Subject: Long-endurance survey drone

Hello,

We are a start-up that inspects power lines and pipelines. Our multicopters cover a few kilometres per battery, and a plane needs a runway that we don't have. We want a hybrid VTOL fixed-wing drone: it rises and lands vertically on electric power, and cruises on its wing with a petrol engine.

It should carry up to 3 kg of camera payload, able to look ahead, to both sides and straight down. We need five hours of cruise at 80 km/h or more, half an hour in reserve, and three minutes of hover per flight. Ready to fly, it may weigh 35 kg at most. It has to stand pull-ups and gusts of 3 g, a touch-down at 1 m/s, light rain, and strong sun at 40 °C.

Rigged, it must fit a field shelter 4.5 m wide and 2.5 m deep. For our pick-up, no dismantled piece may be longer than 1.7 m. Two people should rig it in about 15 minutes, and nothing should go together in the wrong place. Our field chargers serve 44.4 V lithium packs, so the lift battery has to be 44.4 V. A person standing outside must be able to make the lift system and the engine dead.

We want the first five aircraft with our pilots by next spring, and then about 60 a year. At that rate we can pay some €20,000 each, without the cameras. We have little money for tooling until the first ones have flown.

Please tell us what you would build, and where it falls short.

Regards,
Head of flight operations

## Design

**Lifting 35 kg on 44.4 V**

I size everything at the 35 kg limit. My budget is lower: 23.5 kg dry, 5.5 kg of fuel and 1 kg of extra payload, so 30 kg.

Tilting rotors would save motors, but they put a pivot and its drive into the lift path, and the petrol engine needs a propeller of its own anyway. I choose four fixed lift rotors and one pusher. The pusher leaves the nose free for the camera.

Hover fixes the rotor's size. Each rotor lifts 86 N. With a 660 mm disc the ideal power is 870 W; at 60% overall efficiency, four take 5.8 kW, or 130 A. Two 6-cell 10 Ah packs in series give 44.4 V, and 80% of their charge lasts 3.7 minutes. A 500 mm rotor would draw 172 A and last 2.8, which is too short.

The blades' drag is about 0.034 N m per newton of thrust. The centre of gravity, estimated 179 mm behind the leading edge, puts 53% on the rear pair: 90 N and 3.1 N m each. The motors give 3 N m rated and 5 peak, so hover at the limit sits just above the rating, for minutes only. Whether the windings stand that at 40 °C is open: the maker must confirm it, or a larger motor goes in. Peak torque lifts 147 N per rotor, 1.7 times the weight.

Upright rotors would yaw the aircraft by blade drag alone. I lean each one 6 degrees inward. With 602 mm from the rotors' centre, that adds 0.063 N m per newton and costs 0.5% of the lift. A pin through one clamp sets the angle.

**A wing that cruises at 25 m/s**

With 1.12 m² and a lift coefficient of 1.4, the wing stalls at 19 m/s at 35 kg. A wing of 0.8 m² would stall at 22 m/s, which is the customer's minimum speed. I take 3.9 m of span, 340 mm of chord out to the booms and 190 at the tips, and cruise at 25 m/s.

At a lift-to-drag ratio of 11, drag is 31 N. That asks 1.2 kW at the shaft with 65% propeller efficiency, and the 28 V supply about 0.3 more. The 60 cc two-stroke is rated 3.5 N m at 7,500 rpm, or 2.7 kW. At 0.6 kg/kWh it burns 0.9 kg/h, so 5.5 kg in the 8 litre tank lasts about 6 hours. The tank stands near the balance point, and filling it moves the balance by only some 6 mm.

The main spar is a bought carbon tube, 34 x 30. At 3 g the lift outboard of the wing bolts bends it by 410 N m: 278 MPa, ignoring the relief from the wing's own weight. The 30 mm joiner at the outer panel sees 156 N m and 138 MPa.

**One pair of booms for rotors and tail**

Booms 695 mm out each hold one rotor ahead of the wing and one behind it; the discs clear the wing by 125 and 80 mm. Extended aft, they also carry the tail. A flat tailplane with two fins needs three surfaces; an inverted V needs two, and ties the booms together. At peak thrust the 30 x 27 boom tube carries 63 N m where it enters the wing, or 69 MPa.

All four control surfaces are one design, 650 x 60 mm. At 25 m/s and full deflection I expect 0.27 N m on the hinge. The servos give 1 N m, through arms and horns of equal length.

**Skins without costly moulds**

Laminated shells would be lighter and stiffer, but each needs moulds and hours of hand work. At €20,000 and 60 a year I choose vacuum-formed ASA, 0.75 mm on the wing and 1 mm on the pod. ASA also stands sunlight. Forming over a raised tool wants shapes that open one way, so wing and tail split at the chord plane, and a strip laps the seam in the leading edge. Thin ASA buckles, so 4 mm faced foam is bonded inside the fixed skins. The tail's section is symmetrical, so one skin serves in four places; one flap shell serves in eight.

The pod's frames and most of the ribs are laser-cut plywood; the floors' tabs fit slots in the frames. Fairings, saddles and tail roots are sintered nylon, which needs no tooling and takes pockets and sockets in one piece. Couplings are turned aluminium, and the flat metal parts are laser-cut.

**Rigging it right**

Each boom arm is drawn onto its stub by a knurled union nut, with the connector inside. Two pins per arm stand at angles that fit one corner only. Each outer wing slides on its joiner and two dowels, and two coin-slotted screws lock it. The tail couples to both booms with smaller nuts.

**Cooling an engine inside the pod**

The pod encloses the cylinder, so a side scoop of 49 cm² feeds an 80 mm duct, and a sheet baffle turns the air through the fins. I estimate 0.029 m³/s in cruise; 1.2 kW warms that by 34 K. A fan would also cool on the ground, but costs power for five hours. Without one, the engine may only idle in hover, and full-power climbs must be short. How short, head temperatures in 40 °C air have to show before release.

**Camera, wiring and shutdown**

The camera ball hangs under the nose on four silicone mounts. Pan turns endlessly through a slip ring; tilt goes from 20 degrees up to 110 down. Turning the ball at 20 rad/s² takes about 0.03 N m, against 0.1 rated. Three steel plates, 1 kg together, balance this light ball. With 2 kg more payload they come out, and the balance moves about 15 mm forward with an empty tank.

Lift current runs through a 150 A fuse and an outside arming plug to bus bars, then through a 60 A fuse per rotor and 10 AWG pairs along wing and boom. The plug is the bars' only feed. The starter's feed passes through it on two contacts of its own: straight from the packs, the starter would stay live with the plug out, and from the bars, the running generator could feed the rotors. A second outside switch cuts the ignition. Up to the deck, the front frame is sealed to the hull and walls the tank off from the batteries.

**Building and servicing**

Frames and floors are slotted together and bonded into the hull. Then come legs, engine on its plate, tank, trays and gimbal, and after them centre wing, arms, outer wings and tail. Packs and propellers go in last. Hatch and cowl unscrew for service, and the whole gimbal comes off by four screws and three plugs.

**Against the brief**

- Shelter: met. Span is 3.9 m; length 2.25 m with the front blades parked fore and aft.
- Longest piece: met, 1.48 m, an outer wing with its joiner.
- 35 kg: to be weighed. My tally of the parts runs about 3.6 kg over the budget: 33.6 kg, inside the limit by only 4%, so not yet shown. If the scales say more than 35, parts must be lightened.
- 3 kg payload: balance works on paper; the mounts are to be tested with the heavy load.
- View: met ahead, sideways and down. Aft, the belly hides everything less than about 25 degrees below level.
- Speed, five and a half hours, three minutes of hover: they hold by calculation, except that the lift motors' heat in hover at 35 kg is still open; all to be flown.
- 3 g: to be proof-loaded.
- Touch-down at 1 m/s: to be drop-tested. At 17 N/mm per foot the legs give 28 mm, and each foot takes 480 N. At the leg's bolt holes that makes 84 N m on 88.6 x 4 mm, 355 MPa against about 500 for 7075-T6. Legs 68 mm wide instead of 95 would save 0.2 kg, but reach 450 MPa, too thin a margin. All this counts on four feet landing together; one or two landing first must be worked out before the test, and may call for stronger legs. In such a touch-down the pusher keeps some 25 mm above level ground, so long grass is out. I still have to ask the customer what ground they land on; rough sites need longer legs.
- 44.4 V: met, with the two packs charged in series; each balances its own cells.
- Shutdown from outside: met at rest for the rotors, the starter and the ignition. Missed for all with the propellers turning. The ignition switch is only about 180 mm ahead of the pusher, and the arming plug about 370 mm from a lift rotor's disc, too close to reach for either. A hand-held radio stop must cut lift, starter and ignition from a distance; how to keep it from tripping in flight is to be worked out. The model below doesn't have this stop yet, and I release nothing before it does.
- Wrong assembly: met at the boom arms by the pins, at the tail by one pin at the top of each coupling, at the outer wings by dowels that stand above the joiner, at unequal distances from it, and at the lift propellers by their bolts. On one bolt circle both hands would fit every motor, so the anticlockwise ones have 22 mm and the clockwise ones 26, at the price of a second kind of spare motor. One washer serves both. Missed for propellers put on upside down, which still fit: a peg in each motor's and the engine's hub, with a blind hole in the propeller's right face only, must stop that, and isn't in the model yet. The 15 minutes are to be tested.
- Rain and 40 °C: to be tested. The servos are sealed and the hull has drains. The duct beside a hot, stopped engine worries me most. Nylon 12 melts near 180 °C. A cylinder head can get about as hot, and the silencer, which also sits over the duct, hotter still, so the whole duct is 1.5 mm aluminium sheet, bent by hand and welded, for 0.1 kg more. How warm it makes the ASA hull, where it is bonded in, is to be measured.
- €20,000: not costed. Formed skins, repeated shapes, printed fairings and bought tubes serve it.
- Five aircraft by next spring, with little tooling money: not shown. The forming tools must be priced and the delivery times planned first.

design.py (build123d, millimetres) builds the pieces and their assembly, and ends with product, the parts list, where each made piece names the folder of its shop programs. Its other words: bodies: what moves as one, the first standing still; joins: how the copies of a body hold; joints: a tree, each at 0 in the pose drawn; loops: pins that close a linkage; cables: drawn only; order: each copy with the way it comes from, and how far; show: about six seconds of the product at work; yearly: how many are made in a year; spec: the ratings, loads, sizes and flows of such a product; drives: what moves each axis; tools: tool points with their payload; balances: it walks, flies, swims or balances. Part 1 of 5:

FILE: design.py
"""Hybrid VTOL fixed-wing drone: four lift rotors on twin booms, a petrol pusher and an inverted V-tail."""
import math
from functools import cache
from itertools import accumulate
from types import SimpleNamespace

from build123d import *

# x runs along the span toward the left wing, y aft from the wing's leading edge, z up from the ground.

BOND, BEDDING, TRIM = 0.1, 0.2, 0.08  # glue line; the same round a bearing in a printed seat; how far a formed shell stops short of its seams
PLY, THICK_PLY, FRAME_PLY, TRAY_T = 3, 6, 4, 2
PITCH = {2: 0.4, 2.5: 0.45, 3: 0.5, 4: 0.7, 5: 0.8, 6: 1}  # ISO coarse threads
CLEAR = {2.5: 2.9, 3: 3.4, 4: 4.5, 5: 5.5, 6: 6.6}  # their clearance holes
PILOT, SMALL_PILOT = 2.3, 1.7  # for 2.9 and 2.2 tapping screws
WIDE_WASHER = {3: (9, 3.2, 0.8), 4: (12, 4.3, 1), 5: (15, 5.3, 1.2)}  # ISO 7093, under every head on plywood
X, Y, Z = Vector(1, 0, 0), Vector(0, 1, 0), Vector(0, 0, 1)
UP, DOWN = (Align.CENTER, Align.CENTER, Align.MIN), (Align.CENTER, Align.CENTER, Align.MAX)
CUT, KEEP = Mode.SUBTRACT, Mode.INTERSECT
SIDES = (1, -1)  # left, right

# ---- Pod
CHINE_Z, BELLY_Z = 280, 55
NOSE_Y, CONE_Y, HATCH_END, COWL_Y, POD_END = -630, -540, -20, 349, 560
POD_WALL, PRINT_WALL, LIP, FAIRING_GAP = 1, 1.5, 10, 0.5
SHELL_GAP, SLOT_GAP = 1, 1  # between the ends of two shells; round the wing in its fairing, filled with elastic adhesive
SLOT_PADS, PAD_GAP = (70, 130), 0.2  # from and to along the chord
POD_LEAN = {1: 12, -1: 5}  # the sides lean in from the chine, above and below
POD = [  # y, half width at the chine, top, bottom, fullness above, fullness below
    (NOSE_Y, 9, 289, 271, 2, 2),
    (-590, 30, 309, 265, 2, 2),
    (CONE_Y, 49, 326, 253, 2, 2),
    (-470, 70, 345, 233, 2.1, 2.2),
    (-400, 88, 360, 216, 2.2, 2.8),
    (-320, 105, 372, 213, 2.3, 3),
    (-260, 116, 380, 132, 2.3, 3.2),
    (-200, 123, 387, 95, 2.4, 4.5),
    (-115, 130, 394, BELLY_Z + 2, 2.5, 8),
    (0, 130, 402, BELLY_Z, 2.6, 8),
    (140, 130, 406, BELLY_Z, 2.6, 8),
    (290, 128, 392, BELLY_Z + 1, 2.6, 8),
    (390, 123, 378, 66, 2.6, 7.5),
    (480, 114, 367, 108, 2.6, 5),
    (POD_END + 20, 100, 355, 160, 2.5, 4)]
MAST_Y, MAST_H, GNSS_Y, GNSS_Z, GNSS_PAD, PITOT_L = -10, 66, 404, 381, 11, 70
HATCH_SCREWS = [(CONE_Y + LIP / 2, 305), (HATCH_END - LIP / 2, 315)]  # y, z, on each side

# ---- Inside the pod
FRAME_Y = {"nose": -470, "battery": -252, "front": 4, "rear": 276, "firewall": 384}  # front faces
DECK_Z, DECK_RAIL, DECK_END = CHINE_Z - FRAME_PLY, 26, 540
SHELF_Z, SHELF_W, FLOOR_Z, FLOOR_W, TAB_X, TAB_W = 196, 162, 72, 190, 42, 28
TANK_Y, TANK_Z, TANK_W, TANK_L, TANK_H, TANK_R, TANK_WALL = 143, FLOOR_Z + FRAME_PLY, 184, 248, 198, 25, 3  # 8 litres
STOPPER_Y, STOPPER_D, STRAP_W, STRAP_T, STRAP_Y = 78, 32, 25, 1.5, (TANK_Y - 45, TANK_Y + 45)
TANK_PIPES = {"vent": (-9, 0), "feed": (0, 0), "filler": (9, 0), "probe": (0, -9)}  # in the stopper
PACK_Y, PACK_X, PACK_H, LIFT_PACK, SYSTEM_PACK = -158, 52, 65, (58, 170), (42, 124)
WING_BOLT_X, WING_BOLT_Y, LUG_TOP, LUG = 70, (20, 266), 338, (25, 20, 30)
LUG_SCREW_X, LUG_SCREW_Z, LUG_THREADS = 8, LUG_TOP - 24, {6: 20, 4: 12}
LEG_T, LEG_W, LEG_TOP, LEG_FLAT, LEG_RADIUS, LEG_DROOP, FOOT_R = 4, (95.2, 30.8), BELLY_Z - 2, 42, 24, 13, 12  # its widths at root and foot; half of its flat middle
LEG_BLOCK, LEG_BLOCK_Z, LEG_BOLT_X, LEG_SCREW_X, LEG_SPACER_D = (108, 18, 16), 82, 30, (16, 47), 16
DUCT_Y, DUCT_Z, DUCT_D, RISER_W, RISER_L, REGULATOR_Z = 461, 150, 80, 76, 39, 160
DUCT_X, DUCT_PLAY, DUCT_LEAD_IN = -112, 0.2, 0.6  # the duct's end, just outside the hull; its glue line in hull and scoop; its chamfer
DUCT_SLOPE_X, DUCT_ROOF_Z, DUCT_FLOOR_X = (-42, -14), 155, 10  # its roof falls to pass under the spark plug, and its floor rises into the riser
SCOOP_X, SCOOP_Y, SCOOP_ROOT_X = -138, 415, -60  # the centre of its round side, its mouth, and its flange's end under the belly
DRAINS, DRAIN_D = (TANK_Y, 294, 396), 8  # under the tank, behind it, and at the engine bay's lowest point
ROOT_PLUG_X, ROOT_PLUG_Z, ROOT_PLUG, ROOT_FLANGE, ROOT_SCREW_Z, POST_WAY = 32, 306, (32, 22), (38, 48, 7), 18, 20
TRIM_Y, TRIM_PLATE, TRIM_PLATES, TRIM_SCREWS = -485, (70, 62, 10), 3, [(22, -502), (22, -480)]
FITTINGS = {  # y, z, thread of pitch 1; right side
    "Arming plug": (-40, 240, 20), "System switch": (-100, 245, 12), "Ignition switch": (407, 245, 12), "Fuel filler": (322, 245, 12), "Tank vent": (322, 205, 6)}
FRONT_TRAY_SCREWS, REAR_TRAY_SCREWS = [(55, -444), (92, -282)], [(110, -62), (110, -40)]
COWL_SCREWS, REAR_TRAY_Y = [(109, 366), (93, 520)], -42
BOARD, BOARD_HOLES, BOARD_LIFT = (150, 54, 1.6), (142, 46), 6
BUS_Y, BUS_BAR, BUS_TERMINALS, BUS_BOLT_X, BUS_BASE_T = (-32, -56), (136, 16, 4), (24, 44, -24, -44, 0, 12), 61, 6
BAR_TERMINALS = (BUS_TERMINALS[:5], BUS_TERMINALS)  # plus and minus: four rotors and the packs, and the regulator's return
BUS_COVER, COVER_FEET, BRANCH_FUSE = (148, 54, 30), [(76, -44)], (15, 10)
BOXES = {  # bought units: size, pitch of their two M3 holes, middle of the face that they are screwed to
    "Autopilot": ((70, 45, 24), 56, (0, -298)), "Airspeed sensor": ((26, 20, 12), 16, (-24, -428)), "Gimbal controller": ((36, 30, 12), 26, (18, -428)),
    "Video encoder": ((36, 40, 14), 24, (-60, -298)), "Radio": ((36, 44, 22), 24, (58, -300)), "Starter fuse": ((24, 30, 16), 14, (-91, REAR_TRAY_Y)),
    "Lift fuse": ((60, 16, 18), 46, (22, -8)), "Battery monitor": ((44, 16, 18), 30, (-39, -8)),
    "Generator regulator": ((100, 60, 30), 84, (0, REGULATOR_Z)), "Ignition unit": ((42, 64, 24), 28, (75, 142))}
ON_FRONT_TRAY, ON_SHELF, ON_FIREWALL = ("Autopilot", "Airspeed sensor", "Gimbal controller", "Video encoder", "Radio"), ("Lift fuse", "Battery monitor"), ("Generator regulator", "Ignition unit")
SINK_FINS, SINK_PITCH, SINK_FIN = 12, 5.8, (1.2, 12)  # on the regulator's back

# ---- Wing
WING_Z, SKIN = 359, 0.75
CHORD, DEPTH, TIP_CHORD, TIP_DEPTH, TIP_SWEEP, CAMBER = 340, 51, 190, 24, 75, 0.04
BOOM_X, SADDLE_W, TIP_X, HALF_SPAN = 695, 50, 1850, 1950
CENTRE_X, ROOT_X = BOOM_X - SADDLE_W / 2, BOOM_X + SADDLE_W / 2
TIP = [(0, 0, TIP_CHORD, 0), (25, 6, 183, 1), (50, 22, 166, 4), (75, 56, 132, 10), (HALF_SPAN - TIP_X, 135, 52, 20)]  # out, back, chord, rise
DOWEL_Y, DOWEL_Z, DOWEL_D, DOWEL_L, DOWEL_IN, LOCK_Z, LOCK_D, LOCK_L, LOCK_THREAD = (70, 180), 22, 10, 104, 10, 35, 18, 17, 5

# ---- Inside the wing
SPAR_Y, SPAR_Z, SPAR_D, JOINER_D, OUTER_SPAR_D, JOINER_IN = 115, 10, 34, 30, 26, 250
DRAG_Y, DRAG_D, DRAG_IN = 240, 12, 8
OUTER_SPAR, TIP_SPAR_IN, LAP_Z = (880, 1340), 80, 14
CENTRE_RIB_X = [130 + k * (CENTRE_X - PLY / 2 - 130) / 3 for k in range(4)]
RIB_X = (ROOT_X + THICK_PLY / 2, 785, 965, 1160, 1337, 1510, 1705, TIP_X - PLY / 2)
BLOCK_T, BLOCK_TOP, BLOCK_BOTTOM = 10, 12, -1
LANES = {"front": (24, 76), "rear": (42, 156)}  # x and y at which the cables rise into the wing
LANE_D, WING_PLUG = 25, (146, 2)
DOWEL_BUSH, PLUG_SLEEVE = (12, 10.05, 20), (14, 10.7, 12)  # outside, bore, length
NOSE_LAP, RIB_NOSE, LINER_T, LINER_END = 11, 22, 4, 0.8  # how far back from the leading edge the nose strip ends and the inner ribs begin; the liner, and its share of the centre chord

# ---- Control surfaces: one section, length and linkage for all four
FLAP_L, FLAP_CHORD, FLAP_R, FLAP_EDGE, FLAP_GAP = 650, 60, 7.5, 1.2, 11
AILERON_X, AILERON_Z, AILERON_DROOP, LEFT_AILERON_UP = 1022, 6.4, 6, 8
SWEEP = math.degrees(math.atan((CHORD - TIP_CHORD - TIP_SWEEP) / (TIP_X - ROOT_X)))  # of the trailing edge
LINK_L, ARM_L, HORN_T, LINK_W, TORQUE_D, BUSH_D, HINGE_RIB_T = 85, 24, 3, 5, 8, 10, 4
FLAP_START = 6  # along the hinge, from the middle of the servo rib
FLAP_END = FLAP_START + FLAP_L + 1
SERVO, SERVO_OFFSET, SERVO_HOLES, SERVO_DEEP = (36, 15, 30), 8, 45, 22
BAY, BAY_WAY, BAY_COVER, ARM_SLOT = (4, 40), (-LINK_L - 23, -LINK_L + 39), 1.2, (6, 36)  # the servo's way out, along and across the hinge

# ---- Tail
TAIL_Y, TAIL_CHORD, TAIL_DEPTH, TAIL_ANGLE = 1210, 250, 28, 26
TAIL_SPAN = BOOM_X / math.cos(math.radians(TAIL_ANGLE))
TAIL_HINGE, TAIL_SERVO_X = TAIL_CHORD - FLAP_CHORD, 86
TAIL_SKIN = (TAIL_SERVO_X + BAY[1] + 2, TAIL_SERVO_X + FLAP_END)
TAIL_SPAR_Y, TAIL_SPAR_D, TAIL_SPAR, TAIL_SOCKET = 62, 16, (30, 760), 110
APEX_SCREWS, APEX_X, APEX_DROP, APEX_JOINER = (30, 110), 10, 25, (83, 11.2, 8)

# ---- Booms and rotors
BOOM_D, BOOM_BORE, TAIL_BOOM_D, TAIL_BOOM_BORE = 30, 27, 22, 19
MOTOR_Y, ROTOR_LEAN = {"front": -455, "rear": 750}, 6
JOINT_Y = {"front": -113, "rear": 455, "tail": 938}
BLADE_ANGLE = {("front", 1): 5, ("front", -1): 6, ("rear", 1): 101, ("rear", -1): -4}
BIG = SimpleNamespace(tube=BOOM_D, bore=BOOM_BORE, thread=36, pitch=1.5, grip=13, groove=3, cord=2, body=24, sleeve=30, spigot=22, reach=15, way=18, flange=34, lip=6, pin=3, collar=41, skirt=20, nose=32,
                      flats=36, pins=(0, 60, 150, 260))
SMALL = SimpleNamespace(tube=TAIL_BOOM_D, bore=TAIL_BOOM_BORE, thread=26, pitch=1, grip=9, groove=2.2, cord=1.5, body=16, sleeve=24, spigot=15, reach=11, way=11, flange=24.5, lip=5, pin=2, collar=30, skirt=13, nose=19,
                        flats=27, pins=(0,))
NACELLE = {  # along the arm from the motor, half width, bottom, top, fullness
    "front": [(-185, 17, -17, 17, 2), (-150, 23, -29, 20, 2.3), (-110, 33, -40, 22, 3.2), (-60, 39, -49, 22, 3.4), (0, 42, -51, 8, 3.2), (45, 36, -48, -3, 2.8), (75, 22, -37, -9, 2.2), (92, 7, -29, -16, 2)],
    "rear": [(-180, 17, -17, 17, 2), (-130, 26, -30, 20, 2.4), (-70, 38, -39, 22, 3.6), (0, 43, -43, 22, 4), (65, 38, -44, 22, 3.8), (95, 27, -36, 20, 2.6), (115, 14, -15, 14, 2)]}
MOTOR_D, MOTOR_H, LIFT_D, LIFT_HUB, TIP_DROOP = 96, 42, 660, 12, 10

# ---- Inside the booms
STUB_END, ARM_END, REDUCER_L = {"front": 60, "rear": 174}, {"front": -50, "rear": 76}, 30
CLAMP_U, CLAMP_T, CLAMP_X, CLAMP_W, CLAMP_H, CLAMP_EAR, CLAMP_GAP = {"front": (-106, -60), "rear": (-60, 60)}, 14, 21, 51, 18, 7, 1
PLATE_T, MOTOR_PCD, PROP_PCD, RISER = 5, 56, {"Anticlockwise": 22, "Clockwise": 26}, 18  # each hand of propeller fits its own motors only
PLATE_Z = {"front": -CLAMP_H - PLATE_T, "rear": CLAMP_H}
MOTOR_Z = {"front": RISER - CLAMP_H, "rear": CLAMP_H + PLATE_T}
ESC, ESC_X, ESC_DROP, PHASE_X, PHASE_U = (42, 66, 15), 26, {"front": 6, "rear": 39}, 18, (0, 5, 10)
PHASE_SLOT, LEAD_SLOT, LEAD_SLOT_U = (17.5, 7.5), (40, 16), -94
LEAN_PIN, LEAN_PIN_U = (3, 5), -60  # through the clamp's base into the arm's wall
CODES = {("front", 1): (0, 60), ("front", -1): (0, 150), ("rear", 1): (0, 260), ("rear", -1): (60, 150)}  # where each arm has its two pins; its socket's other holes are blanked
NACELLE_SCREWS = {"front": [(-135, -23), (62, -26)], "rear": [(-128, -22), (86, -26)]}

# ---- Gimbal
BALL_Y, BALL_Z, BALL_R, BALL_W, YOKE_R, YOKE_BAND, NECK_D = -361, 138, 60, 84, 66, 56, 60
FACE_Y, SEAM_Y, CHEEK_X, COVER_X = -44, -14, 58, 64
WINDOWS = {"Zoom": (0, 20, 38), "Thermal": (6, -22, 30), "Rangefinder": (-20, -14, 14)}  # x, z, diameter

# ---- Inside the gimbal, from the ball's centre
PAN_BEARING, TILT_BEARING = (20, 32, 7), (12, 21, 5)  # 6804 and 6801
PAN_FLANGE, PAN_BEARING_Z, PAN_MOTOR_Z, SHAFT_TOP, PAN_TOP, HOUSING_D, HOUSING_PCD, YOKE_PCD = 70, (76, 89), 106, 119.5, 125, 48, 43, 34
PAN_THREAD, CAP_T, PILOT_D = 18, 3, 34
STATOR_D, STATOR_L, ROTOR_BORE, WIRE_WAY, HOUSING_THREAD = 38, 8, 16, 8, 7
TILT_BEARING_X, TILT_MOTOR_X, BALL_SIDE, SLEEVE_D, CAMERA_Y = 43, 49.5, 4, 14.6, 18
BALL_SCREWS, CAMERA_PLATE_SCREWS, COVER_PCD, DAMPER_PITCH = (64, 54), (25, 12), 48, 64
TILT_RANGE, STOP_D, STOP_L, STOP_R, STOP_ANGLE, OVERTRAVEL = [-20, 110], 4, 18, 25, 60, 3
CAMERA_SCREWS = {"Zoom": [(-12, 0), (12, 0)], "Thermal": [(-8, 0), (8, 0)], "Rangefinder": [(0, 0)]}
DAMPER_H = CHINE_Z - BALL_Z - PAN_TOP - TRAY_T

# ---- Engine
CRANK_Z, PUSHER_Y, PUSHER_D, PUSHER_ANGLE = 305, 590, 483, 27
PUSHER_PITCH = 305
ISOLATOR_L, ENGINE_PLATE_T, ENGINE_BOLTS, PUSHER_PCD, PUSHER_HUB, THROTTLE_X = 25, 5, 44, 32, 20, 58
ISOLATORS = [(45, 33), (30, -80)]  # from the crank, on each side
ENGINE_Y = FRAME_Y["firewall"] + THICK_PLY + ISOLATOR_L + ENGINE_PLATE_T
FIREWALL_WAYS = [(96, 252, 24), (-76, 205, 28)]  # x, z and size of the holes for hose and leads
FIREWALL_POST = (178, 80, 68)  # its part above the deck: width, height, slope
DUCT_RIM, SWAY, RISER_DIP = DUCT_Z + DUCT_D / 2 - CRANK_Z, 13, 8  # the engine may sink so far on its isolators; the riser's rear wall is lower, under the head
BAFFLE_T, BAFFLE_R, BAFFLE_RELIEF, BAFFLE_W, BAFFLE_L, BAFFLE_Z, BAFFLE_LID, BAFFLE_NOTCH = 1, 1, 1.5, 76, 70, (DUCT_RIM + SWAY, -43), 18, (14, -71)  # from the crank and the engine's face
SEAL_W, SEAL_T, SEAL_R = 25, 1.5, 4  # the strip between baffle and duct


# ================================================================ Places, curves and bodies
def sin(degrees):
    return math.sin(math.radians(degrees))


def cos(degrees):
    return math.cos(math.radians(degrees))


def at(origin, z=Z, x=None):
    """The place whose own z and x point these ways."""
    return Plane(origin, x_dir=x, z_dir=z).location


def across(place, flip="y"):
    """The same place on the other side of the aircraft, for a piece that is its own mirror image along that axis."""
    plane = Plane(place)
    origin, x, z = (Vector(-v.X, v.Y, v.Z) for v in (plane.origin, plane.x_dir, plane.z_dir))
    return at(origin, -z if flip == "z" else z, -x if flip == "x" else x)


def both(places, flip="y"):
    return [*places, *(across(p, flip) for p in places)]


def paired(points):
    return [(s * a, b) for s in SIDES for a, b in points]


def ring_of(diameter, count=4, start=45):
    return [(diameter / 2 * cos(start + 360 * k / count), diameter / 2 * sin(start + 360 * k / count)) for k in range(count)]


def corners(width, height):
    return paired([(width / 2, height / 2), (width / 2, -height / 2)])


def stations(start, end, step):
    count = max(round(abs(end - start) / step), 2)
    return [start + (end - start) * k / count for k in range(count + 1)]


def between(rows, station):
    """The row at any station, on curves that pass through the given rows and never overshoot them."""
    steps = [b[0] - a[0] for a, b in zip(rows, rows[1:])]
    rates = [[(v - u) / h for u, v in zip(a, b)] for a, b, h in zip(rows, rows[1:], steps)]
    slopes = [rates[0], *([2 * p * q / (p + q) if p * q > 0 else 0 for p, q in zip(a, b)] for a, b in zip(rates, rates[1:])), rates[-1]]
    k = min(max(sum(r[0] <= station for r in rows) - 1, 0), len(steps) - 1)
    t, h = (station - rows[k][0]) / steps[k], steps[k]
    return [(1 + 2 * t) * (1 - t) ** 2 * a + t * (1 - t) ** 2 * h * p + t * t * (3 - 2 * t) * b + t * t * (t - 1) * h * q
            for a, b, p, q in zip(rows[k], rows[k + 1], slopes[k], slopes[k + 1])]


def arch(half, high, power, lean=0.0, count=12):
    """Evenly spaced points over a superelliptic arch, from (half, 0) to (-half, 0); its sides lean in."""
    rays = [(cos(t), sin(t), (abs(cos(t)) ** power + sin(t) ** power) ** (1 / power)) for t in stations(0, 90, 0.5)]
    fine = [((half - lean * b / size) * a / size, high * b / size) for a, b, size in rays]
    run = [0, *accumulate(math.dist(a, b) for a, b in zip(fine, fine[1:]))]
    points = []
    for s in stations(0, run[-1], run[-1] / count)[:-1]:
        i = sum(r <= s for r in run) - 1
        points.append(tuple(u + (v - u) * (s - run[i]) / (run[i + 1] - run[i]) for u, v in zip(fine[i], fine[i + 1])))
    return [*points, (0, high), *((-a, b) for a, b in points[::-1])]


def curve(points, periodic=False):
    return Edge.make_spline([Vector(p) for p in points], periodic=periodic, parameters=list(range(len(points) + periodic)))


def closed(*edges):
    """The face inside a chain of edges, with straight lines across its gaps."""
    gaps = [(a @ 1, b @ 0) for a, b in zip(edges, edges[1:] + edges[:1])]
    return Face(Wire([*edges, *(Edge.make_line(p, q) for p, q in gaps if (p - q).length > 1e-5)]))


def skinned(faces, ruled=False):
    return Solid.make_loft([f.outer_wire() for f in faces], ruled)


def block(x0, x1, y0, y1, z0, z1):
    return Solid.make_box(abs(x1 - x0), abs(y1 - y0), abs(z1 - z0), Plane((min(x0, x1), min(y0, y1), min(z0, z1))))


def rod(diameter, start, end):
    return Solid.make_cylinder(diameter / 2, (Vector(end) - Vector(start)).length, Plane(start, z_dir=Vector(end) - Vector(start)))


def half_section(profile):
    """The face that a turned piece's (radius, z) corners enclose."""
    return Face(Wire.make_polygon([(r, 0, z) for r, z in profile]))


def holes(points, diameter):
    """Round holes in the sketch that is being drawn."""
    with Locations(*points):
        Circle(diameter / 2, mode=CUT)


def tapped(places, size, depth):
    """Blind tapped holes in the piece that is being built, each down its place's z."""
    with Locations(*places):
        Cylinder(size / 2, depth, align=DOWN, mode=CUT)
        Cylinder((size - PITCH[size]) / 2, depth + 3 * PITCH[size], align=DOWN, mode=CUT)


def mirrored(shape):
    with BuildPart() as piece:
        add(shape)
        mirror(about=Plane.YZ, mode=Mode.REPLACE)
    return piece.part


# ---- The pod's skin
def pod_side(y, z):
    """The pod's half width at a station and height."""
    _, half, top, bottom, above, below = between(POD, y)
    high, power, lean = (top - CHINE_Z, above, POD_LEAN[1]) if z > CHINE_Z else (CHINE_Z - bottom, below, POD_LEAN[-1])
    rise = abs(z - CHINE_Z)
    return (half - rise * sin(lean)) * (1 - (rise / high) ** power) ** (1 / power)


def pod_spot(y, z):
    """The place on the pod's left side, with z pointing out of the skin."""
    out = Vector(1, pod_side(y - 0.5, z) - pod_side(y + 0.5, z), pod_side(y, z - 0.5) - pod_side(y, z + 0.5))
    return at((pod_side(y, z), y, z), out)


def pod_inside(y, z, inset=POD_WALL + BOND):
    return pod_side(y, z) - inset / Plane(pod_spot(y, z)).z_dir.X


@cache
def pod_outline(y, side):
    _, half, top, bottom, above, below = between(POD, y)
    high = top - CHINE_Z if side > 0 else CHINE_Z - bottom
    return [Vector(a, y, CHINE_Z + side * b) for a, b in arch(half, high, above if side > 0 else below, high * sin(POD_LEAN[side]))]


def pod_points(y, side, inset=0.0):
    """The pod's section above (1) or below (-1) the chine, taken in square to the skin, and run on past the chine."""
    here, ahead, behind = (pod_outline(y + step, side) for step in (0, -4, 4))
    past = Vector(sin(POD_LEAN[side]), 0, -side) * (here[1] - here[0]).length
    ring = [here[0] + past, *here, here[-1] + Vector(-past.X, 0, past.Z)]
    points = []
    for k, p in enumerate(here):
        along = (ring[k + 2] - ring[k]).normalized()
        out = Vector(along.Z, 0, -along.X) * side
        points.append(p - out * inset * math.hypot(1, (behind[k] - ahead[k]).dot(out) / 8))
    return [points[0] + past, *points, points[-1] + Vector(-past.X, 0, past.Z)]


@cache
def pod_body(side, inset, y0, y1):
    """The upper or lower side of the pod; it runs past the chine and past both stations."""
    return skinned([closed(curve(pod_points(y, side, inset))) for y in stations(y0 - 20, y1 + 20, 20)])


@cache
def pod_half(side, y0, y1, inset=0.0, short=0.0):
    """The same, cut off square at the chine and at both stations, or so far short of them."""
    return (pod_body(side, inset, y0, y1) & block(-200, 200, y0 + short, y1 - short, CHINE_Z + side * short, CHINE_Z + side * 300)).solid()


def pod_ring(y, inset=0.0):
    """The pod's whole section."""
    upper, lower = pod_points(y, 1, inset)[1:-1], pod_points(y, -1, inset)[1:-1]
    half = min(upper[0].X, lower[0].X)
    left, right = Vector(half, y, CHINE_Z), Vector(-half, y, CHINE_Z)
    return closed(curve([left, *upper[1:-1], right]), curve([right, *lower[-2:0:-1], left]))


# ---- Wing sections, each given as nose, chord, depth and camber
def wing_at(x):
    f = (x - ROOT_X) / (TIP_X - ROOT_X)
    return TIP_SWEEP * f, CHORD + (TIP_CHORD - CHORD) * f, DEPTH + (TIP_DEPTH - DEPTH) * f, CAMBER


ROOT, TAIL = wing_at(ROOT_X), (0, TAIL_CHORD, TAIL_DEPTH, 0)


def foil(u, chord, depth, camber, side):
    """A point of a NACA four-digit section at u of its chord; the trailing edge is 2.4 thick."""
    half = 5 * depth * (0.2969 * math.sqrt(u) - 0.126 * u - 0.3516 * u ** 2 + 0.2843 * u ** 3 - 0.1036 * u ** 4)
    line = camber * chord * ((0.8 * u - u * u) / 0.16 if u < 0.4 else (0.2 + 0.8 * u - u * u) / 0.36)
    return Vector(0, chord * u, line + side * (half + FLAP_EDGE * u))


def foil_height(section, y, side, inset=SKIN + BOND):
    """How high the inside of the upper (1) or lower (-1) skin lies at y."""
    nose, *shape = section
    a, b = (foil((y + step - nose) / shape[0], *shape, side).Z for step in (-0.5, 0.5))
    return (a + b) / 2 - side * inset * math.hypot(1, b - a)


def underside(sections, x, y, inset):
    """The place on a lower skin, with z pointing out of it."""
    z = lambda dx, dy: foil_height(sections(x + dx), y + dy, -1, inset)
    return at((x, y, z(0, 0)), (z(0.5, 0) - z(-0.5, 0), z(0, 0.5) - z(0, -0.5), -1))


def foil_side(x, section, side, inset=0.0, end=1.0, rise=0.0, count=16):
    """The upper or lower line of a section, from the nose to that share of the chord."""
    nose, *shape = section
    points = [Vector(0, inset, 0)]
    for k in range(1, count + 1):
        u = end * (1 - cos(90 * k / count))
        along = (foil(u + 1e-5, *shape, side) - foil(u - 1e-5, *shape, side)).normalized()
        points.append(foil(u, *shape, side) + Vector(0, along.Z, -along.Y) * side * inset)
    points[-1] = Vector(0, shape[0] * end - inset * (end == 1), points[-1].Z)
    return [p + Vector(x, nose, rise) for p in points]


def foil_face(x, section, inset=0.0, end=1.0, rise=0.0):
    upper, lower = (foil_side(x, section, side, inset, end, rise) for side in (1, -1))
    return closed(curve(lower[:0:-1] + upper))


def foil_prism(x0, x1, section, inset=0.0, end=1.0):
    return Solid.extrude(foil_face(x0, section, inset, end), (x1 - x0, 0, 0))


def half_foil(x, section, side, inset=0.0, past=0.0):
    """One side of a section down to its chord line, or so far past it."""
    points = foil_side(x, section, side, inset)
    nose, tail = points[0] + Vector(0, -0.1, -side) * past, Vector(x, points[-1].Y + 0.1 * past, -side * past)
    if not inset:  # the sheet's outside bends round the trailing edge
        points[-1] += (points[-2] - points[-1]).normalized() * 0.6
    return closed(curve(points), Edge.make_line(tail, nose))


def trimmed(x0, x1, side, y1=CHORD + 10):
    """What is kept of a formed skin."""
    return block(x0 + TRIM, x1 - TRIM, -10, y1, side * TRIM, side * DEPTH)


def skin_room(x0, x1, sections, side, past=5):
    """What lies inside a skin, run on past its ends and its rim."""
    return skinned([half_foil(x, sections(x), side, SKIN, past) for x in (x0 - 15, x1 + 15)], True)


def tip_face(out, inset=0.0, end=1.0):
    _, back, chord, rise = between(TIP, out)
    return foil_face(out, (TIP_SWEEP + back, chord, TIP_DEPTH * chord / TIP_CHORD, CAMBER), inset, end, rise)


@cache
def nacelle_body(end, inset=0.0):
    rows = NACELLE[end]
    faces = []
    for u in stations(rows[0][0] + 6 * inset, rows[-1][0] - 6 * inset, 16):
        _, half, bottom, top, power = between(rows, u)
        grow = [inset * math.hypot(1, (b - a) / 2) for a, b in zip(between(rows, u - 1), between(rows, u + 1))]
        half, bottom, top = half - grow[1], bottom + grow[2], top - grow[3]
        upper = [(a, u, (top + bottom) / 2 + b) for a, b in arch(half, (top - bottom) / 2, power, count=4)]
        ring = upper + [(a, u, top + bottom - z) for a, _, z in upper[-2:0:-1]]
        faces.append(closed(curve(ring[2:] + ring[:2], True)))
    return skinned(faces)


def blade(diameter, width, pitch, hand, droop):
    """One propeller blade along x, twisted to a constant pitch; its tip may turn down."""
    def section(r, z, share, thick, twisted=1):
        chord, twist = share * width, math.degrees(math.atan(pitch / (2 * math.pi * r))) * twisted
        ring = [Vector(r, chord / 2 * cos(t), chord * thick / 2 * sin(t) * (1 + 0.4 * cos(t))).rotate(Axis.X, twist) for t in range(-165, 166, 30)]
        return closed(curve([(p.X, hand * p.Y, p.Z + z) for p in ring]))

    bend = diameter / 2 - 1.6 * droop
    shapes = ((0.36, 0.42), (0.72, 0.2), (1, 0.12), (0.98, 0.1), (0.86, 0.09), (0.7, 0.09), (0.52, 0.09), (0.24, 0.12))
    faces = [section(14 + (bend - 14) * k / 7, 0, *shape, min(k / 2, 1) ** 2) for k, shape in enumerate(shapes)]
    if not droop:
        return skinned(faces)
    return skinned(faces).fuse(skinned([faces[-1], section(bend + 0.8 * droop, -droop / 4, 0.2, 0.16), section(diameter / 2, -droop, 0.14, 0.3)]))


# ================================================================ Pod
HATCH_SPOTS = both([pod_spot(y, z) for y, z in HATCH_SCREWS])
FITTING_AT = {name: across(pod_spot(y, z)) for name, (y, z, _) in FITTINGS.items()}
LEG_Y = [FRAME_Y[name] - LEG_BLOCK[1] / 2 for name in ("front", "firewall")]
LEG_BOLTS = [(s * LEG_BOLT_X, y) for y in LEG_Y for s in SIDES]
LEG_SCREWS = paired([(x, LEG_BLOCK_Z + LEG_BLOCK[2] / 2) for x in LEG_SCREW_X])
LEG_KNEE = Pos(LEG_FLAT, 0, -LEG_T - LEG_RADIUS) * Rot(0, LEG_DROOP, 0) * Pos(0, 0, LEG_RADIUS)  # on the underside, where the straight blade begins
LEG_L = (LEG_TOP + LEG_KNEE.position.Z - FOOT_R) / sin(LEG_DROOP)  # from there to the foot
FOOT_AT = both([Pos(0, y, LEG_TOP) * LEG_KNEE * Pos(LEG_L, 0, 0) for y in LEG_Y])
HULL_REACH = 25
HULL_HOLES = [  # each with z pointing out of the hull, and its size
    (at((0, BALL_Y, between(POD, BALL_Y)[3]), -Z), HOUSING_D + 6), (at((DUCT_X + HULL_REACH, DUCT_Y, DUCT_Z), -X), DUCT_D),
    *((at((x, y, BELLY_Z + 5), -Z), LEG_SPACER_D + 0.5) for x, y in LEG_BOLTS), *((at((0, y, BELLY_Z), -Z), DRAIN_D) for y in DRAINS),
    *((FITTING_AT[name], d + 0.5) for name, (_, _, d) in FITTINGS.items())]
DECK_NUTS = paired(FRONT_TRAY_SCREWS) + paired(REAR_TRAY_SCREWS) + paired(COWL_SCREWS) + paired(TRIM_SCREWS)


def box_holes(*names):
    return [(a + s * pitch / 2, b) for name in names for _, pitch, (a, b) in [BOXES[name]] for s in SIDES]


def make_hull():
    with BuildPart() as hull:
        add(pod_half(-1, CONE_Y, POD_END, short=TRIM))
        add(pod_body(-1, POD_WALL, CONE_Y, POD_END), mode=CUT)
        add([place * rod(d, -HULL_REACH * Z, HULL_REACH * Z) for place, d in HULL_HOLES], mode=CUT)
    return hull.part


def make_hatch():
    with BuildPart() as hatch:
        add(pod_half(1, CONE_Y + SHELL_GAP, HATCH_END - SHELL_GAP, short=TRIM))
        add(pod_body(1, POD_WALL, CONE_Y, HATCH_END), mode=CUT)
        with Locations(*HATCH_SPOTS):
            Cylinder(CLEAR[3] / 2, 8, mode=CUT)
    return hatch.part


def make_hatch_rail():
    """Stiffens the hatch's edge"""
    edge = [(pod_inside(y, CHINE_Z + PLY + BOND), y) for y in stations(CONE_Y + LIP + 4, HATCH_END - LIP - 4, 25)]
    with BuildPart() as rail:
        extrude(closed(curve(edge), curve([(x - 8, y) for x, y in edge[::-1]])), PLY / 2, both=True)
    return rail.part


def insert_bosses(spots):
    """Bosses under the hatch's lip, each with the hole for a heat-set insert."""
    with Locations(*(spot * Pos(0, 0, -POD_WALL - 1) for spot in spots)):
        Cylinder(4, 7, align=DOWN)
    with Locations(*spots):
        Cylinder(2, 10, align=DOWN, mode=CUT)


def make_nose_cone():
    with BuildPart() as cone:
        add(skinned([pod_ring(y) for y in stations(NOSE_Y, CONE_Y, 15)]))
        add(skinned([pod_ring(y, POD_WALL + BOND) for y in stations(CONE_Y - 2, CONE_Y + LIP, 6)]))
        add(skinned([pod_ring(y, POD_WALL + PRINT_WALL) for y in stations(NOSE_Y + 16, CONE_Y + LIP + 2, 15)]), mode=CUT)
        insert_bosses(HATCH_SPOTS[::2])
        add(rod(10.2, (0, NOSE_Y, CHINE_Z), (0, NOSE_Y + 20, CHINE_Z)), mode=CUT)
    return cone.part


PITOT_COLLAR = [(3, 16), (5, 16), (9, 3), (9, 0), (5, 0), (5, -13.5), (4.5, -14), (3, -14)]


def make_pitot_collar():
    with BuildPart() as collar:
        revolve(half_section(PITOT_COLLAR), Axis.Z)
    return collar.part


def make_wing_fairing():
    """The pod's back, bonded round the centre wing, which seats on its spacers alone; the front lip carries the hatch."""
    crown = between(POD, MAST_Y)[2]
    with BuildPart() as fairing:
        add(pod_half(1, HATCH_END, COWL_Y))
        add(pod_body(1, PRINT_WALL, HATCH_END, COWL_Y), mode=CUT)
        with BuildPart():
            add(pod_half(1, HATCH_END - LIP, HATCH_END + 3, POD_WALL + BOND))
            add(pod_body(1, POD_WALL + PRINT_WALL, HATCH_END - LIP, HATCH_END + 3), mode=CUT)
        with BuildPart():
            add(pod_half(1, HATCH_END + 0.5, HATCH_END + 2.5, 0.6))
            add(pod_body(1, POD_WALL + 1, HATCH_END + 0.5, HATCH_END + 2.5), mode=CUT)
        with BuildPart():  # a rim stiffens the strip behind the wing
            add(pod_half(1, COWL_Y - 4, COWL_Y, 0.6))
            add(pod_body(1, 5, COWL_Y - 4, COWL_Y), mode=CUT)
        add(block(-200, 200, HATCH_END - 2 * LIP, POD_END, DECK_Z, CHINE_Z + FAIRING_GAP), mode=CUT)
        insert_bosses(HATCH_SPOTS[1::2])
        with BuildPart(mode=CUT):  # the slot closes in only where the wing is deepest, so an error along the chord can't jam it
            add(Pos(0, 0, WING_Z) * foil_prism(-150, 150, ROOT, -SLOT_GAP))
            add(block(-150, 150, *SLOT_PADS, DECK_Z, WING_Z + DEPTH), mode=CUT)
        add(Pos(0, 0, WING_Z) * foil_prism(-150, 150, ROOT, -PAD_GAP), mode=CUT)
        with Locations((0, MAST_Y, crown + 1)):
            Cylinder(7, 9, align=DOWN)
            Cylinder(4.1, 9, align=DOWN, mode=CUT)
        with Locations(*((x, y, WING_Z) for x, y in paired([(WING_BOLT_X, y) for y in WING_BOLT_Y]))):
            Cylinder(6.5, 60, align=UP, mode=CUT)
    return fairing.part


def make_cowl():
    """Open behind for the cooling air; a web closes the gap round the firewall"""
    web = frame_plane("firewall").offset(-THICK_PLY / 2)
    with BuildPart() as cowl:
        add(pod_half(1, COWL_Y + SHELL_GAP, POD_END))
        add(pod_body(1, PRINT_WALL, COWL_Y, POD_END), mode=CUT)
        with BuildPart():
            with BuildSketch(web):
                with Locations((0, CHINE_Z + FAIRING_GAP)):
                    Rectangle(300, 150, align=(Align.CENTER, Align.MIN))
                with Locations((0, DECK_Z)):
                    Trapezoid(FIREWALL_POST[0] + 1, *FIREWALL_POST[1:], align=(Align.CENTER, Align.MIN), mode=CUT)
                with Locations((0, DECK_Z + FIREWALL_POST[1])):
                    SlotOverall(20, 6, rotation=90, mode=CUT)  # the antenna's lead
            extrude(amount=PRINT_WALL / 2, both=True)
            with Locations(*((x, y, CHINE_Z) for x, y in paired(COWL_SCREWS))):
                Cylinder(5.5, 70, align=UP)
                Box(30, 3, 12, align=UP)
            add(pod_body(1, PRINT_WALL / 2, COWL_Y, POD_END), mode=KEEP)
        with Locations(*((x, y, CHINE_Z + 4) for x, y in paired(COWL_SCREWS))):
            Cylinder(4, 80, align=UP, mode=CUT)
            Cylinder(CLEAR[3] / 2, 4, align=DOWN, mode=CUT)
        with Locations((0, GNSS_Y, GNSS_Z)):
            Cylinder(24, GNSS_PAD, align=DOWN)
            with Locations((16, 0), (-16, 0)):
                Cylinder(CLEAR[3] / 2, GNSS_PAD, align=DOWN, mode=CUT)
            Cylinder(5, GNSS_PAD, align=DOWN, mode=CUT)
        with Locations(*((x, y, CHINE_Z + 40) for x, y in paired([(42, 460 + 14 * k) for k in range(4)]))):
            Box(44, 6, 60, align=UP, mode=CUT)  # louvres
    return cowl.part


RISER_FRONT, RISER_FLOOR, RISER_TOP = DUCT_Y - DUCT_D / 2, REGULATOR_Z - BOXES["Generator regulator"][0][1] / 2, CRANK_Z + DUCT_RIM


def duct_body(inset):
    """The duct's outside, or with inset its passage: a pipe from the hull's right side, and a riser under the cylinder."""
    half, start, bottom = RISER_W / 2, DUCT_X - LIP, DUCT_Z - DUCT_D / 2
    with BuildPart() as duct:
        add(rod(DUCT_D - 2 * (DUCT_PLAY + inset), (DUCT_X, DUCT_Y, DUCT_Z), (half, DUCT_Y, DUCT_Z)))
        with BuildSketch(Plane.XZ.offset(-DUCT_Y)):
            Polygon((start, bottom), (DUCT_FLOOR_X, bottom), (half, RISER_FLOOR - PRINT_WALL), (half, DUCT_ROOF_Z),
                    (DUCT_SLOPE_X[1], DUCT_ROOF_Z), (DUCT_SLOPE_X[0], RISER_TOP), (start, RISER_TOP), align=None)
            offset(amount=-inset, kind=Kind.INTERSECTION)
        extrude(amount=DUCT_D, both=True, mode=KEEP)
        add(block(inset - half, half - inset, RISER_FRONT + inset, RISER_FRONT + RISER_L - inset, RISER_FLOOR - PRINT_WALL + inset, RISER_TOP + inset))
    return duct.part


def make_cooling_duct():
    """Bent by hand from sheet as thick as a printed wall, and welded; leads the scoop's air through a bore of 46 square centimetres, over the regulator's fins and up into the baffle"""
    sink, half = SINK_FINS * SINK_PITCH / 2, RISER_W / 2 - PRINT_WALL
    with BuildPart() as duct:
        add(duct_body(0))
        chamfer(duct.faces().sort_by(Axis.X)[0].edges(), DUCT_LEAD_IN)
        add(duct_body(PRINT_WALL), mode=CUT)
        add(block(-sink, sink, RISER_FRONT - 1, RISER_FRONT + 3, RISER_FLOOR, RISER_TOP + 1), mode=CUT)
        add(block(-half, half, RISER_FRONT + RISER_L / 2, RISER_FRONT + RISER_L, RISER_TOP - RISER_DIP, RISER_TOP + 1), mode=CUT)
    return duct.part


def scoop_body(grow):
    """The scoop's passage, or what lies so far outside it: straight from the mouth, and round behind the duct's end."""
    r = DUCT_D / 2 + grow
    with BuildPart() as hood:
        with BuildSketch(Plane.XZ.offset(-DUCT_Y)) as passage:
            with Locations((SCOOP_X, DUCT_Z)):
                Circle(r)
                Rectangle(SCOOP_ROOT_X - SCOOP_X, 2 * r, align=(Align.MIN, Align.CENTER))
        extrude(amount=DUCT_Y - SCOOP_Y)
        upper = passage.sketch.split(Plane.XY.offset(DUCT_Z))
        revolve(upper, Axis((0, DUCT_Y, DUCT_Z), X), -180)
    return hood.part


def make_cooling_scoop():
    """Takes ram air through a mouth of 49 square centimetres; bonded with epoxy to the hull by its flange, and over the duct's end"""
    with BuildPart() as scoop:
        add(scoop_body(LIP))
        add(pod_body(-1, -BOND - PRINT_WALL, CONE_Y, POD_END), mode=KEEP)
        add(scoop_body(PRINT_WALL))
        add([scoop_body(0), pod_body(-1, -BOND, CONE_Y, POD_END)], mode=CUT)
    return scoop.part


def frame_plane(name):
    return Plane.XZ.offset(-FRAME_Y[name])


def frame_outline(name, thick):
    """The hull's inside at the frame's narrower face, up to the deck."""
    y = FRAME_Y[name] + thick * (FRAME_Y[name] > TANK_Y)
    section = closed(curve([(p.X, p.Z) for p in pod_points(y, -1, POD_WALL + BOND / 4)][::-1]))
    return section & Face.make_rect(400, 2 * DECK_Z)


def tab_slots(z):
    with Locations(*paired([(TAB_X, z + FRAME_PLY / 2)])):
        Rectangle(TAB_W + 0.25, FRAME_PLY + 0.25, mode=CUT)


def window(x, z, width, height):
    with Locations((x, z)):
        RectangleRounded(width, height, min(width, height) / 4, mode=CUT)


def wing_post():
    """The part of a frame that rises between the deck's rails to the wing."""
    with Locations((0, DECK_Z - 1)):
        Trapezoid(196, LUG_TOP - DECK_Z + 1, 80, align=(Align.CENTER, Align.MIN))
    holes(paired([(WING_BOLT_X + s * LUG_SCREW_X, LUG_SCREW_Z) for s in SIDES]), CLEAR[4])


ROOT_SCREWS = paired([(ROOT_PLUG_X, ROOT_PLUG_Z + s * ROOT_SCREW_Z) for s in SIDES])


def make_nose_frame():
    with BuildPart() as frame:
        with BuildSketch(frame_plane("nose")):
            add(frame_outline("nose", FRAME_PLY))
            window(0, 257, 64, 18)
        extrude(amount=FRAME_PLY, dir=Y)
    return frame.part


def make_battery_frame():
    with BuildPart() as frame:
        with BuildSketch(frame_plane("battery")):
            add(frame_outline("battery", FRAME_PLY))
            window(0, 237, 170, 46)
            window(0, 164, 110, 36)
            tab_slots(SHELF_Z)
        extrude(amount=FRAME_PLY, dir=Y)
    return frame.part


def make_front_frame():
    """Sealed to the hull: it walls the tank off from packs and electrics."""
    with BuildPart() as frame:
        with BuildSketch(frame_plane("front")):
            add(frame_outline("front", THICK_PLY))
            wing_post()
            with Locations(*paired([(ROOT_PLUG_X, ROOT_PLUG_Z)])):
                RectangleRounded(ROOT_PLUG[0] + 0.4, ROOT_PLUG[1] + 0.4, 3, mode=CUT)
            holes(ROOT_SCREWS, CLEAR[3])
            holes([(0, ROOT_PLUG_Z)], POST_WAY)
            tab_slots(SHELF_Z)
            tab_slots(FLOOR_Z)
            holes(LEG_SCREWS, CLEAR[5])
        extrude(amount=THICK_PLY, dir=Y)
    return frame.part


def make_rear_frame():
    with BuildPart() as frame:
        with BuildSketch(frame_plane("rear")):
            add(frame_outline("rear", THICK_PLY))
            wing_post()
            window(0, 308, 106, 36)
            window(0, 178, 186, 174)
            tab_slots(FLOOR_Z)
        extrude(amount=THICK_PLY, dir=Y)
    return frame.part


def make_firewall():
    with BuildPart() as frame:
        with BuildSketch(frame_plane("firewall")):
            add(frame_outline("firewall", THICK_PLY))
            with Locations((0, DECK_Z - 1)):
                Trapezoid(*FIREWALL_POST, align=(Align.CENTER, Align.MIN))
            holes([(x, CRANK_Z + z) for x, z in paired(ISOLATORS)], CLEAR[5])
            for x, z, size in FIREWALL_WAYS:
                holes([(x, z)], size)
            holes(box_holes(*ON_FIREWALL), CLEAR[3])
            holes(LEG_SCREWS, CLEAR[5])
        extrude(amount=THICK_PLY, dir=Y)
    return frame.part


def make_deck():
    """Two rails along the chine, joined across the nose; it takes the trim plates, the trays and the cowl"""
    edge = [(pod_inside(y, DECK_Z), y) for y in stations(CONE_Y + LIP + 2, DECK_END, 20)]
    inner = [(x - DECK_RAIL, y) for x, y in edge[1:]] + [(edge[-1][0] - DECK_RAIL, DECK_END + 20)]
    with BuildPart() as deck:
        with BuildSketch():
            add(closed(curve(edge), curve([(-x, y) for x, y in edge[::-1]])))
            with BuildSketch(mode=CUT):
                add(closed(curve(inner), curve([(-x, y) for x, y in inner[::-1]])))
                for y, width in ((TRIM_Y, TRIM_PLATE[1] + 4), (FRAME_Y["battery"] - 4, 20)):
                    with Locations((0, y)):
                        Rectangle(300, width, mode=CUT)
            holes(DECK_NUTS, 4.5)
        extrude(amount=FRAME_PLY, dir=Z)
    return deck.part


def make_trim_plate():
    """Three balance the craft with this light camera ball, and come out as a heavier one goes on"""
    with BuildPart() as plate:
        with BuildSketch():
            with Locations((0, TRIM_Y)):
                RectangleRounded(*TRIM_PLATE[:2], 6)
            holes(paired(TRIM_SCREWS), CLEAR[3])
        extrude(amount=TRIM_PLATE[2])
    return plate.part


def shelf_outline(width, y0, y1, tabs):
    with Locations((0, (y0 + y1) / 2)):
        Rectangle(width, y1 - y0)
    with Locations(*paired([(TAB_X, (y0 - tabs[0] + y1 + tabs[1]) / 2)])):
        Rectangle(TAB_W, y1 - y0 + sum(tabs))


def make_battery_shelf():
    with BuildPart() as shelf:
        with BuildSketch():
            shelf_outline(SHELF_W, FRAME_Y["battery"] + FRAME_PLY, FRAME_Y["front"], (FRAME_PLY, THICK_PLY))
            for s in SIDES:
                window(s * PACK_X, PACK_Y, 32, 130)
                with Locations((s * (SYSTEM_PACK[0] + STRAP_T) / 2, PACK_Y)):
                    Rectangle(4, STRAP_W + 0.6, mode=CUT)
            holes(paired([(BUS_BOLT_X, y) for y in BUS_Y]), CLEAR[4])
            holes(box_holes(*ON_SHELF) + paired(COVER_FEET), CLEAR[3])
        extrude(amount=FRAME_PLY)
    return shelf.part


def make_tank_floor():
    with BuildPart() as floor:
        with BuildSketch():
            shelf_outline(FLOOR_W, FRAME_Y["front"] + THICK_PLY, FRAME_Y["rear"], (THICK_PLY, THICK_PLY))
            for x, y in corners(88, 124):
                window(x, TANK_Y + y, 66, 100)
            with Locations(*paired([(FLOOR_W / 2, y) for y in STRAP_Y])):
                Rectangle(FLOOR_W - TANK_W, STRAP_W + 0.6, mode=CUT)
        extrude(amount=FRAME_PLY)
    return floor.part

def leg_outline(knee, foot):
    """Full width out to the knee, then tapered to the foot, so that the blade is evenly stressed."""
    wide, narrow = (width / 2 for width in LEG_W)
    side = [(knee, wide), (foot + FOOT_R, narrow), (foot + FOOT_R, -narrow), (knee, -wide)]
    with BuildSketch() as outline:
        Polygon(*side[::-1], *((-x, y) for x, y in side), align=None)
        holes(paired([(LEG_BOLT_X, 0)]), CLEAR[6])
    return outline.sketch


def make_leg():
    knee, foot = ((LEG_KNEE * Pos(along, 0, LEG_T / 2)).position.X for along in (0, LEG_L))
    outline = leg_outline(knee, foot + 1)
    with BuildPart() as leg:
        with BuildSketch(Plane.XZ):
            with BuildLine() as middle:
                Line((0, -LEG_T / 2), (LEG_FLAT, -LEG_T / 2))
                bend = JernArc((LEG_FLAT, -LEG_T / 2), (1, 0), LEG_RADIUS + LEG_T / 2, -LEG_DROOP)
                PolarLine(bend @ 1, LEG_L + FOOT_R, -LEG_DROOP)
            trace(middle.line, LEG_T)
        extrude(amount=LEG_W[0], both=True)
        add(LEG_KNEE * rod(CLEAR[4], (LEG_L, 0, -1), (LEG_L, 0, LEG_T + 1)), mode=CUT)
        mirror(about=Plane.YZ)
        extrude(outline, -LEG_TOP, mode=KEEP)
    return leg.part


def make_leg_block():
    """Spreads a leg's load over four screws in its frame"""
    length, deep, high = LEG_BLOCK
    with BuildPart() as piece:
        Box(length, deep, high, align=UP)
        add([rod(6, (x, 0, 0), (x, 0, high)) for x, _ in paired([(LEG_BOLT_X, 0)])], mode=CUT)  # M6
        add([rod(5, (x, -deep, high / 2), (x, deep, high / 2)) for x, _ in LEG_SCREWS], mode=CUT)  # M5
    return piece.part


def make_leg_spacer():
    """Stands through the hull, so that the leg is clamped on metal alone"""
    return spacer(LEG_SPACER_D, (LEG_SPACER_D - CLEAR[6]) / 2, LEG_BLOCK_Z - LEG_TOP)


def make_wing_lug():
    width, deep, high = LUG
    with BuildPart() as lug:
        Box(width, deep, high, align=DOWN)
        tapped([Pos()], 6, LUG_THREADS[6])
        tapped([at((s * LUG_SCREW_X, -deep / 2, LUG_SCREW_Z - LUG_TOP), -Y) for s in SIDES], 4, LUG_THREADS[4])
    return lug.part


@cache
def tank_body(inset=0.0):
    with BuildPart() as body:
        Box(TANK_W - 2 * inset, TANK_L - 2 * inset, TANK_H - 2 * inset)
        fillet(body.edges(), TANK_R - inset)
    return body.part


def make_fuel_tank():
    with BuildPart() as tank:
        add(tank_body())
        add(tank_body(TANK_WALL), mode=CUT)
        with Locations((0, STOPPER_Y, TANK_H / 2)):
            Cylinder(STOPPER_D / 2, 10, mode=CUT)
    return tank.part


GIMBAL_HOLES = {"housing": ring_of(HOUSING_PCD), "damper": corners(DAMPER_PITCH, DAMPER_PITCH), "slip ring": ring_of(19, 2)}


def make_front_tray():
    (x0, y0), (x1, y1) = FRONT_TRAY_SCREWS
    with BuildPart() as tray:
        with BuildSketch() as outline:
            Polygon((x0 + 5, y0 - 6), (x1 + 7, y1 + 10), (-x1 - 7, y1 + 10), (-x0 - 5, y0 - 6), align=None)
            fillet(outline.vertices(), 4)
            holes(paired(FRONT_TRAY_SCREWS) + box_holes(*ON_FRONT_TRAY), CLEAR[3])
            window(0, -298, 40, 32)
            for s in SIDES:
                window(s * 56, BALL_Y, 24, 44)
            holes([(x, BALL_Y + y) for x, y in GIMBAL_HOLES["damper"]], CLEAR[3])
            holes([(0, BALL_Y)], 62)
        extrude(amount=TRAY_T)
    return tray.part


BOARD_POSTS = [(x, REAR_TRAY_Y + y) for x, y in corners(*BOARD_HOLES)]


def make_rear_tray():
    with BuildPart() as tray:
        with BuildSketch():
            with Locations((0, REAR_TRAY_Y)):
                RectangleRounded(230, 56, 4)
            window(0, REAR_TRAY_Y, 126, 38)
            holes(paired(REAR_TRAY_SCREWS) + box_holes("Starter fuse"), CLEAR[3])
            holes(BOARD_POSTS, 4.2)
        extrude(amount=TRAY_T)
    return tray.part


def make_power_board():
    with BuildPart() as board:
        with BuildSketch():
            Rectangle(*BOARD[:2])
            holes(corners(*BOARD_HOLES), 3.2)
        extrude(amount=BOARD[2])
    return board.part


def make_bus_base():
    with BuildPart() as base:
        with BuildSketch():
            with Locations((0, sum(BUS_Y) / 2)):
                RectangleRounded(BUS_COVER[0] - 2 * PRINT_WALL - 1, BUS_COVER[1] - 2 * PRINT_WALL - 1, 4)
            holes(paired([(BUS_BOLT_X, y) for y in BUS_Y]), CLEAR[4])
            holes([(x, y) for x in BUS_TERMINALS for y in BUS_Y], 6)
        extrude(amount=BUS_BASE_T)
    return base.part


BUS_HOLES = [(x, 0) for x in (*BUS_TERMINALS, BUS_BOLT_X, -BUS_BOLT_X)]


def make_bus_bar():
    """64 square millimetres of copper, tapped M4, for 300 A peak."""
    with BuildPart() as bar:
        with BuildSketch():
            RectangleRounded(*BUS_BAR[:2], 3)
            holes(BUS_HOLES, 4)
        extrude(amount=BUS_BAR[2])
    return bar.part


def make_bus_cover():
    """Shuts in both bars, with a wall between them and a hole for each lead; its front is the packs' end stop"""
    (length, width, high), middle = BUS_COVER, sum(BUS_Y) / 2
    with BuildPart() as cover:
        with Locations((0, middle)):
            Box(length, width, high, align=UP)
            with Locations(*((x, y - middle) for x, y in paired(COVER_FEET))):
                Cylinder(4.5, high, align=UP)
            Box(length - 2 * PRINT_WALL, width - 2 * PRINT_WALL, high - PRINT_WALL, align=UP, mode=CUT)
        with Locations((0, middle + 2, BUS_BASE_T + 0.5)):
            Box(length - PRINT_WALL, PRINT_WALL, high - BUS_BASE_T - 1, align=UP)
        add([rod(10, (x, y + 8, high - 3), (x, y + 8, high)) for y, terminals in zip(BUS_Y, BAR_TERMINALS) for x in terminals], mode=CUT)
        add([rod(PILOT, (x, y, 0), (x, y, 12)) for x, y in paired(COVER_FEET)], mode=CUT)
    return cover.part


def make_baffle():
    """Turns the duct's air aft through the cylinder's fins; the silencer closes its right side"""
    (low, high), half, outer = BAFFLE_Z, BAFFLE_W / 2, BAFFLE_R + BAFFLE_T
    lid = half - outer - BAFFLE_RELIEF
    with BuildPart() as baffle:
        with BuildSketch(Plane.XY.offset(low)):
            for grow, mode in ((0, Mode.ADD), (BAFFLE_T, CUT)):
                with Locations((0, grow)):
                    RectangleRounded(BAFFLE_W - 2 * grow, 2 * BAFFLE_L, outer - grow, align=(Align.CENTER, Align.MIN), mode=mode)
        extrude(amount=high - outer - BAFFLE_RELIEF - low)
        with BuildSketch(Plane.YZ):
            for grow, mode in ((0, Mode.ADD), (BAFFLE_T, CUT)):
                with Locations((grow, high - grow)):
                    RectangleRounded(2 * BAFFLE_L, 2 * BAFFLE_L, outer - grow, align=(Align.MIN, Align.MAX), mode=mode)
            with Locations((0, high)):
                Rectangle(BAFFLE_LID, 10, align=(Align.MIN, Align.MAX), mode=KEEP)
        extrude(amount=lid, both=True)
        add([block(-half, half, BAFFLE_L, 3 * BAFFLE_L, low, high), block(-half, -lid - 1, BAFFLE_NOTCH[0], BAFFLE_L, BAFFLE_NOTCH[1], high)], mode=CUT)
        add([rod(CLEAR[5], (x, 0, z), (x, BAFFLE_T, z)) for x, z in paired(ISOLATORS[1:])], mode=CUT)
    return baffle.part


THROTTLE_SERVO_HOLES = [(THROTTLE_X, -LINK_L + SERVO_OFFSET + s * SERVO_HOLES / 2) for s in SIDES]


def make_engine_plate():
    """Drawn as seen from ahead, about the crank."""
    (top_x, top_z), (_, low_z) = ISOLATORS
    with BuildPart() as plate:
        with BuildSketch() as outline:
            Polygon((-top_x - 11, top_z + 11), (-top_x, low_z - 12), (THROTTLE_X - 13, low_z - 26), (THROTTLE_X + 13, low_z - 26), (THROTTLE_X + 13, -44), (top_x + 11, top_z + 11), align=None)
            fillet(outline.vertices(), 8)
            holes(paired(ISOLATORS) + corners(ENGINE_BOLTS, ENGINE_BOLTS), CLEAR[5])
            holes([(0, 0)], 36)
            window(0, -52, 64, 32)
            with Locations((THROTTLE_X, -LINK_L + SERVO_OFFSET)):
                Rectangle(SERVO[1] + 0.4, SERVO[0] + 0.4, mode=CUT)
            holes(THROTTLE_SERVO_HOLES, 3)
        extrude(amount=ENGINE_PLATE_T)
    return plate.part


def prop_washer(diameter, thick, points, size):
    with BuildPart() as washer:
        with BuildSketch():
            Circle(diameter / 2)
            holes([(0, 0)], 10.3)
            holes(points, CLEAR[size])
        extrude(amount=thick)
    return washer.part


def make_pusher_washer():
    return prop_washer(48, 4, ring_of(PUSHER_PCD), 5)


def make_rotor_washer():
    """Has both bolt circles, 45 degrees apart, and so serves both hands"""
    return prop_washer(33, 3, ring_of(PROP_PCD["Anticlockwise"]) + ring_of(PROP_PCD["Clockwise"], start=0), 3)


def spacer(outside, wall, length):
    with BuildPart() as tube:
        with BuildSketch():
            Circle(outside / 2)
            Circle(outside / 2 - wall, mode=CUT)
        extrude(amount=length)
    return tube.part


SPACERS = {"Wing spacer": (12, 2.5, WING_Z + BLOCK_BOTTOM - LUG_TOP), "Motor riser": (8, 1.5, RISER),
           "Front controller spacer": (8, 1.5, ESC_DROP["front"]), "Rear controller spacer": (8, 1.5, ESC_DROP["rear"])}


def make_wing_spacer():
    return spacer(*SPACERS["Wing spacer"])


def make_motor_riser():
    return spacer(*SPACERS["Motor riser"])


def make_front_controller_spacer():
    return spacer(*SPACERS["Front controller spacer"])


def make_rear_controller_spacer():
    return spacer(*SPACERS["Rear controller spacer"])


# ================================================================ Wing: drawn from the leading edge's middle, on the chord plane
AILERON = Pos(AILERON_X, sum(wing_at(AILERON_X)[:2]) - FLAP_CHORD, AILERON_Z) * Rot(0, 0, -SWEEP)  # the left hinge, x along it
AILERON_CUT = (HINGE_RIB_T / 2 + 0.3, FLAP_END - 0.3, -FLAP_GAP, FLAP_CHORD + 20)  # from and to, along and across the hinge
SERVO_BAY, CORNER_R, ARM_S = (*BAY, BAY_WAY[0] - 9, BAY_WAY[1] + 9), 3, FLAP_START + LINK_W + 1.75
BOLT_POINTS = paired([(WING_BOLT_X, y) for y in WING_BOLT_Y])
CENTRE_SKIN_HOLES = {1: [(p, 12) for p in BOLT_POINTS], -1: [*((p, 13) for p in BOLT_POINTS), *((p, LANE_D) for p in paired(LANES.values()))]}


def hinge_height(along, back, side, inset=SKIN + BOND):
    """The inside of a skin, from the aileron's hinge."""
    p = (AILERON * Pos(along, back, 0)).position
    return foil_height(wing_at(p.X), p.Y, side, inset) - AILERON_Z


def centre_skin(side):
    with BuildPart() as skin:
        extrude(half_foil(-CENTRE_X, ROOT, side), 2 * CENTRE_X, dir=X)
        add(skin_room(-CENTRE_X, CENTRE_X, lambda x: ROOT, side), mode=CUT)
        add(trimmed(-CENTRE_X, CENTRE_X, side), mode=KEEP)
        add([rod(d, (*p, -DEPTH), (*p, DEPTH)) for p, d in CENTRE_SKIN_HOLES[side]], mode=CUT)
    return skin.part
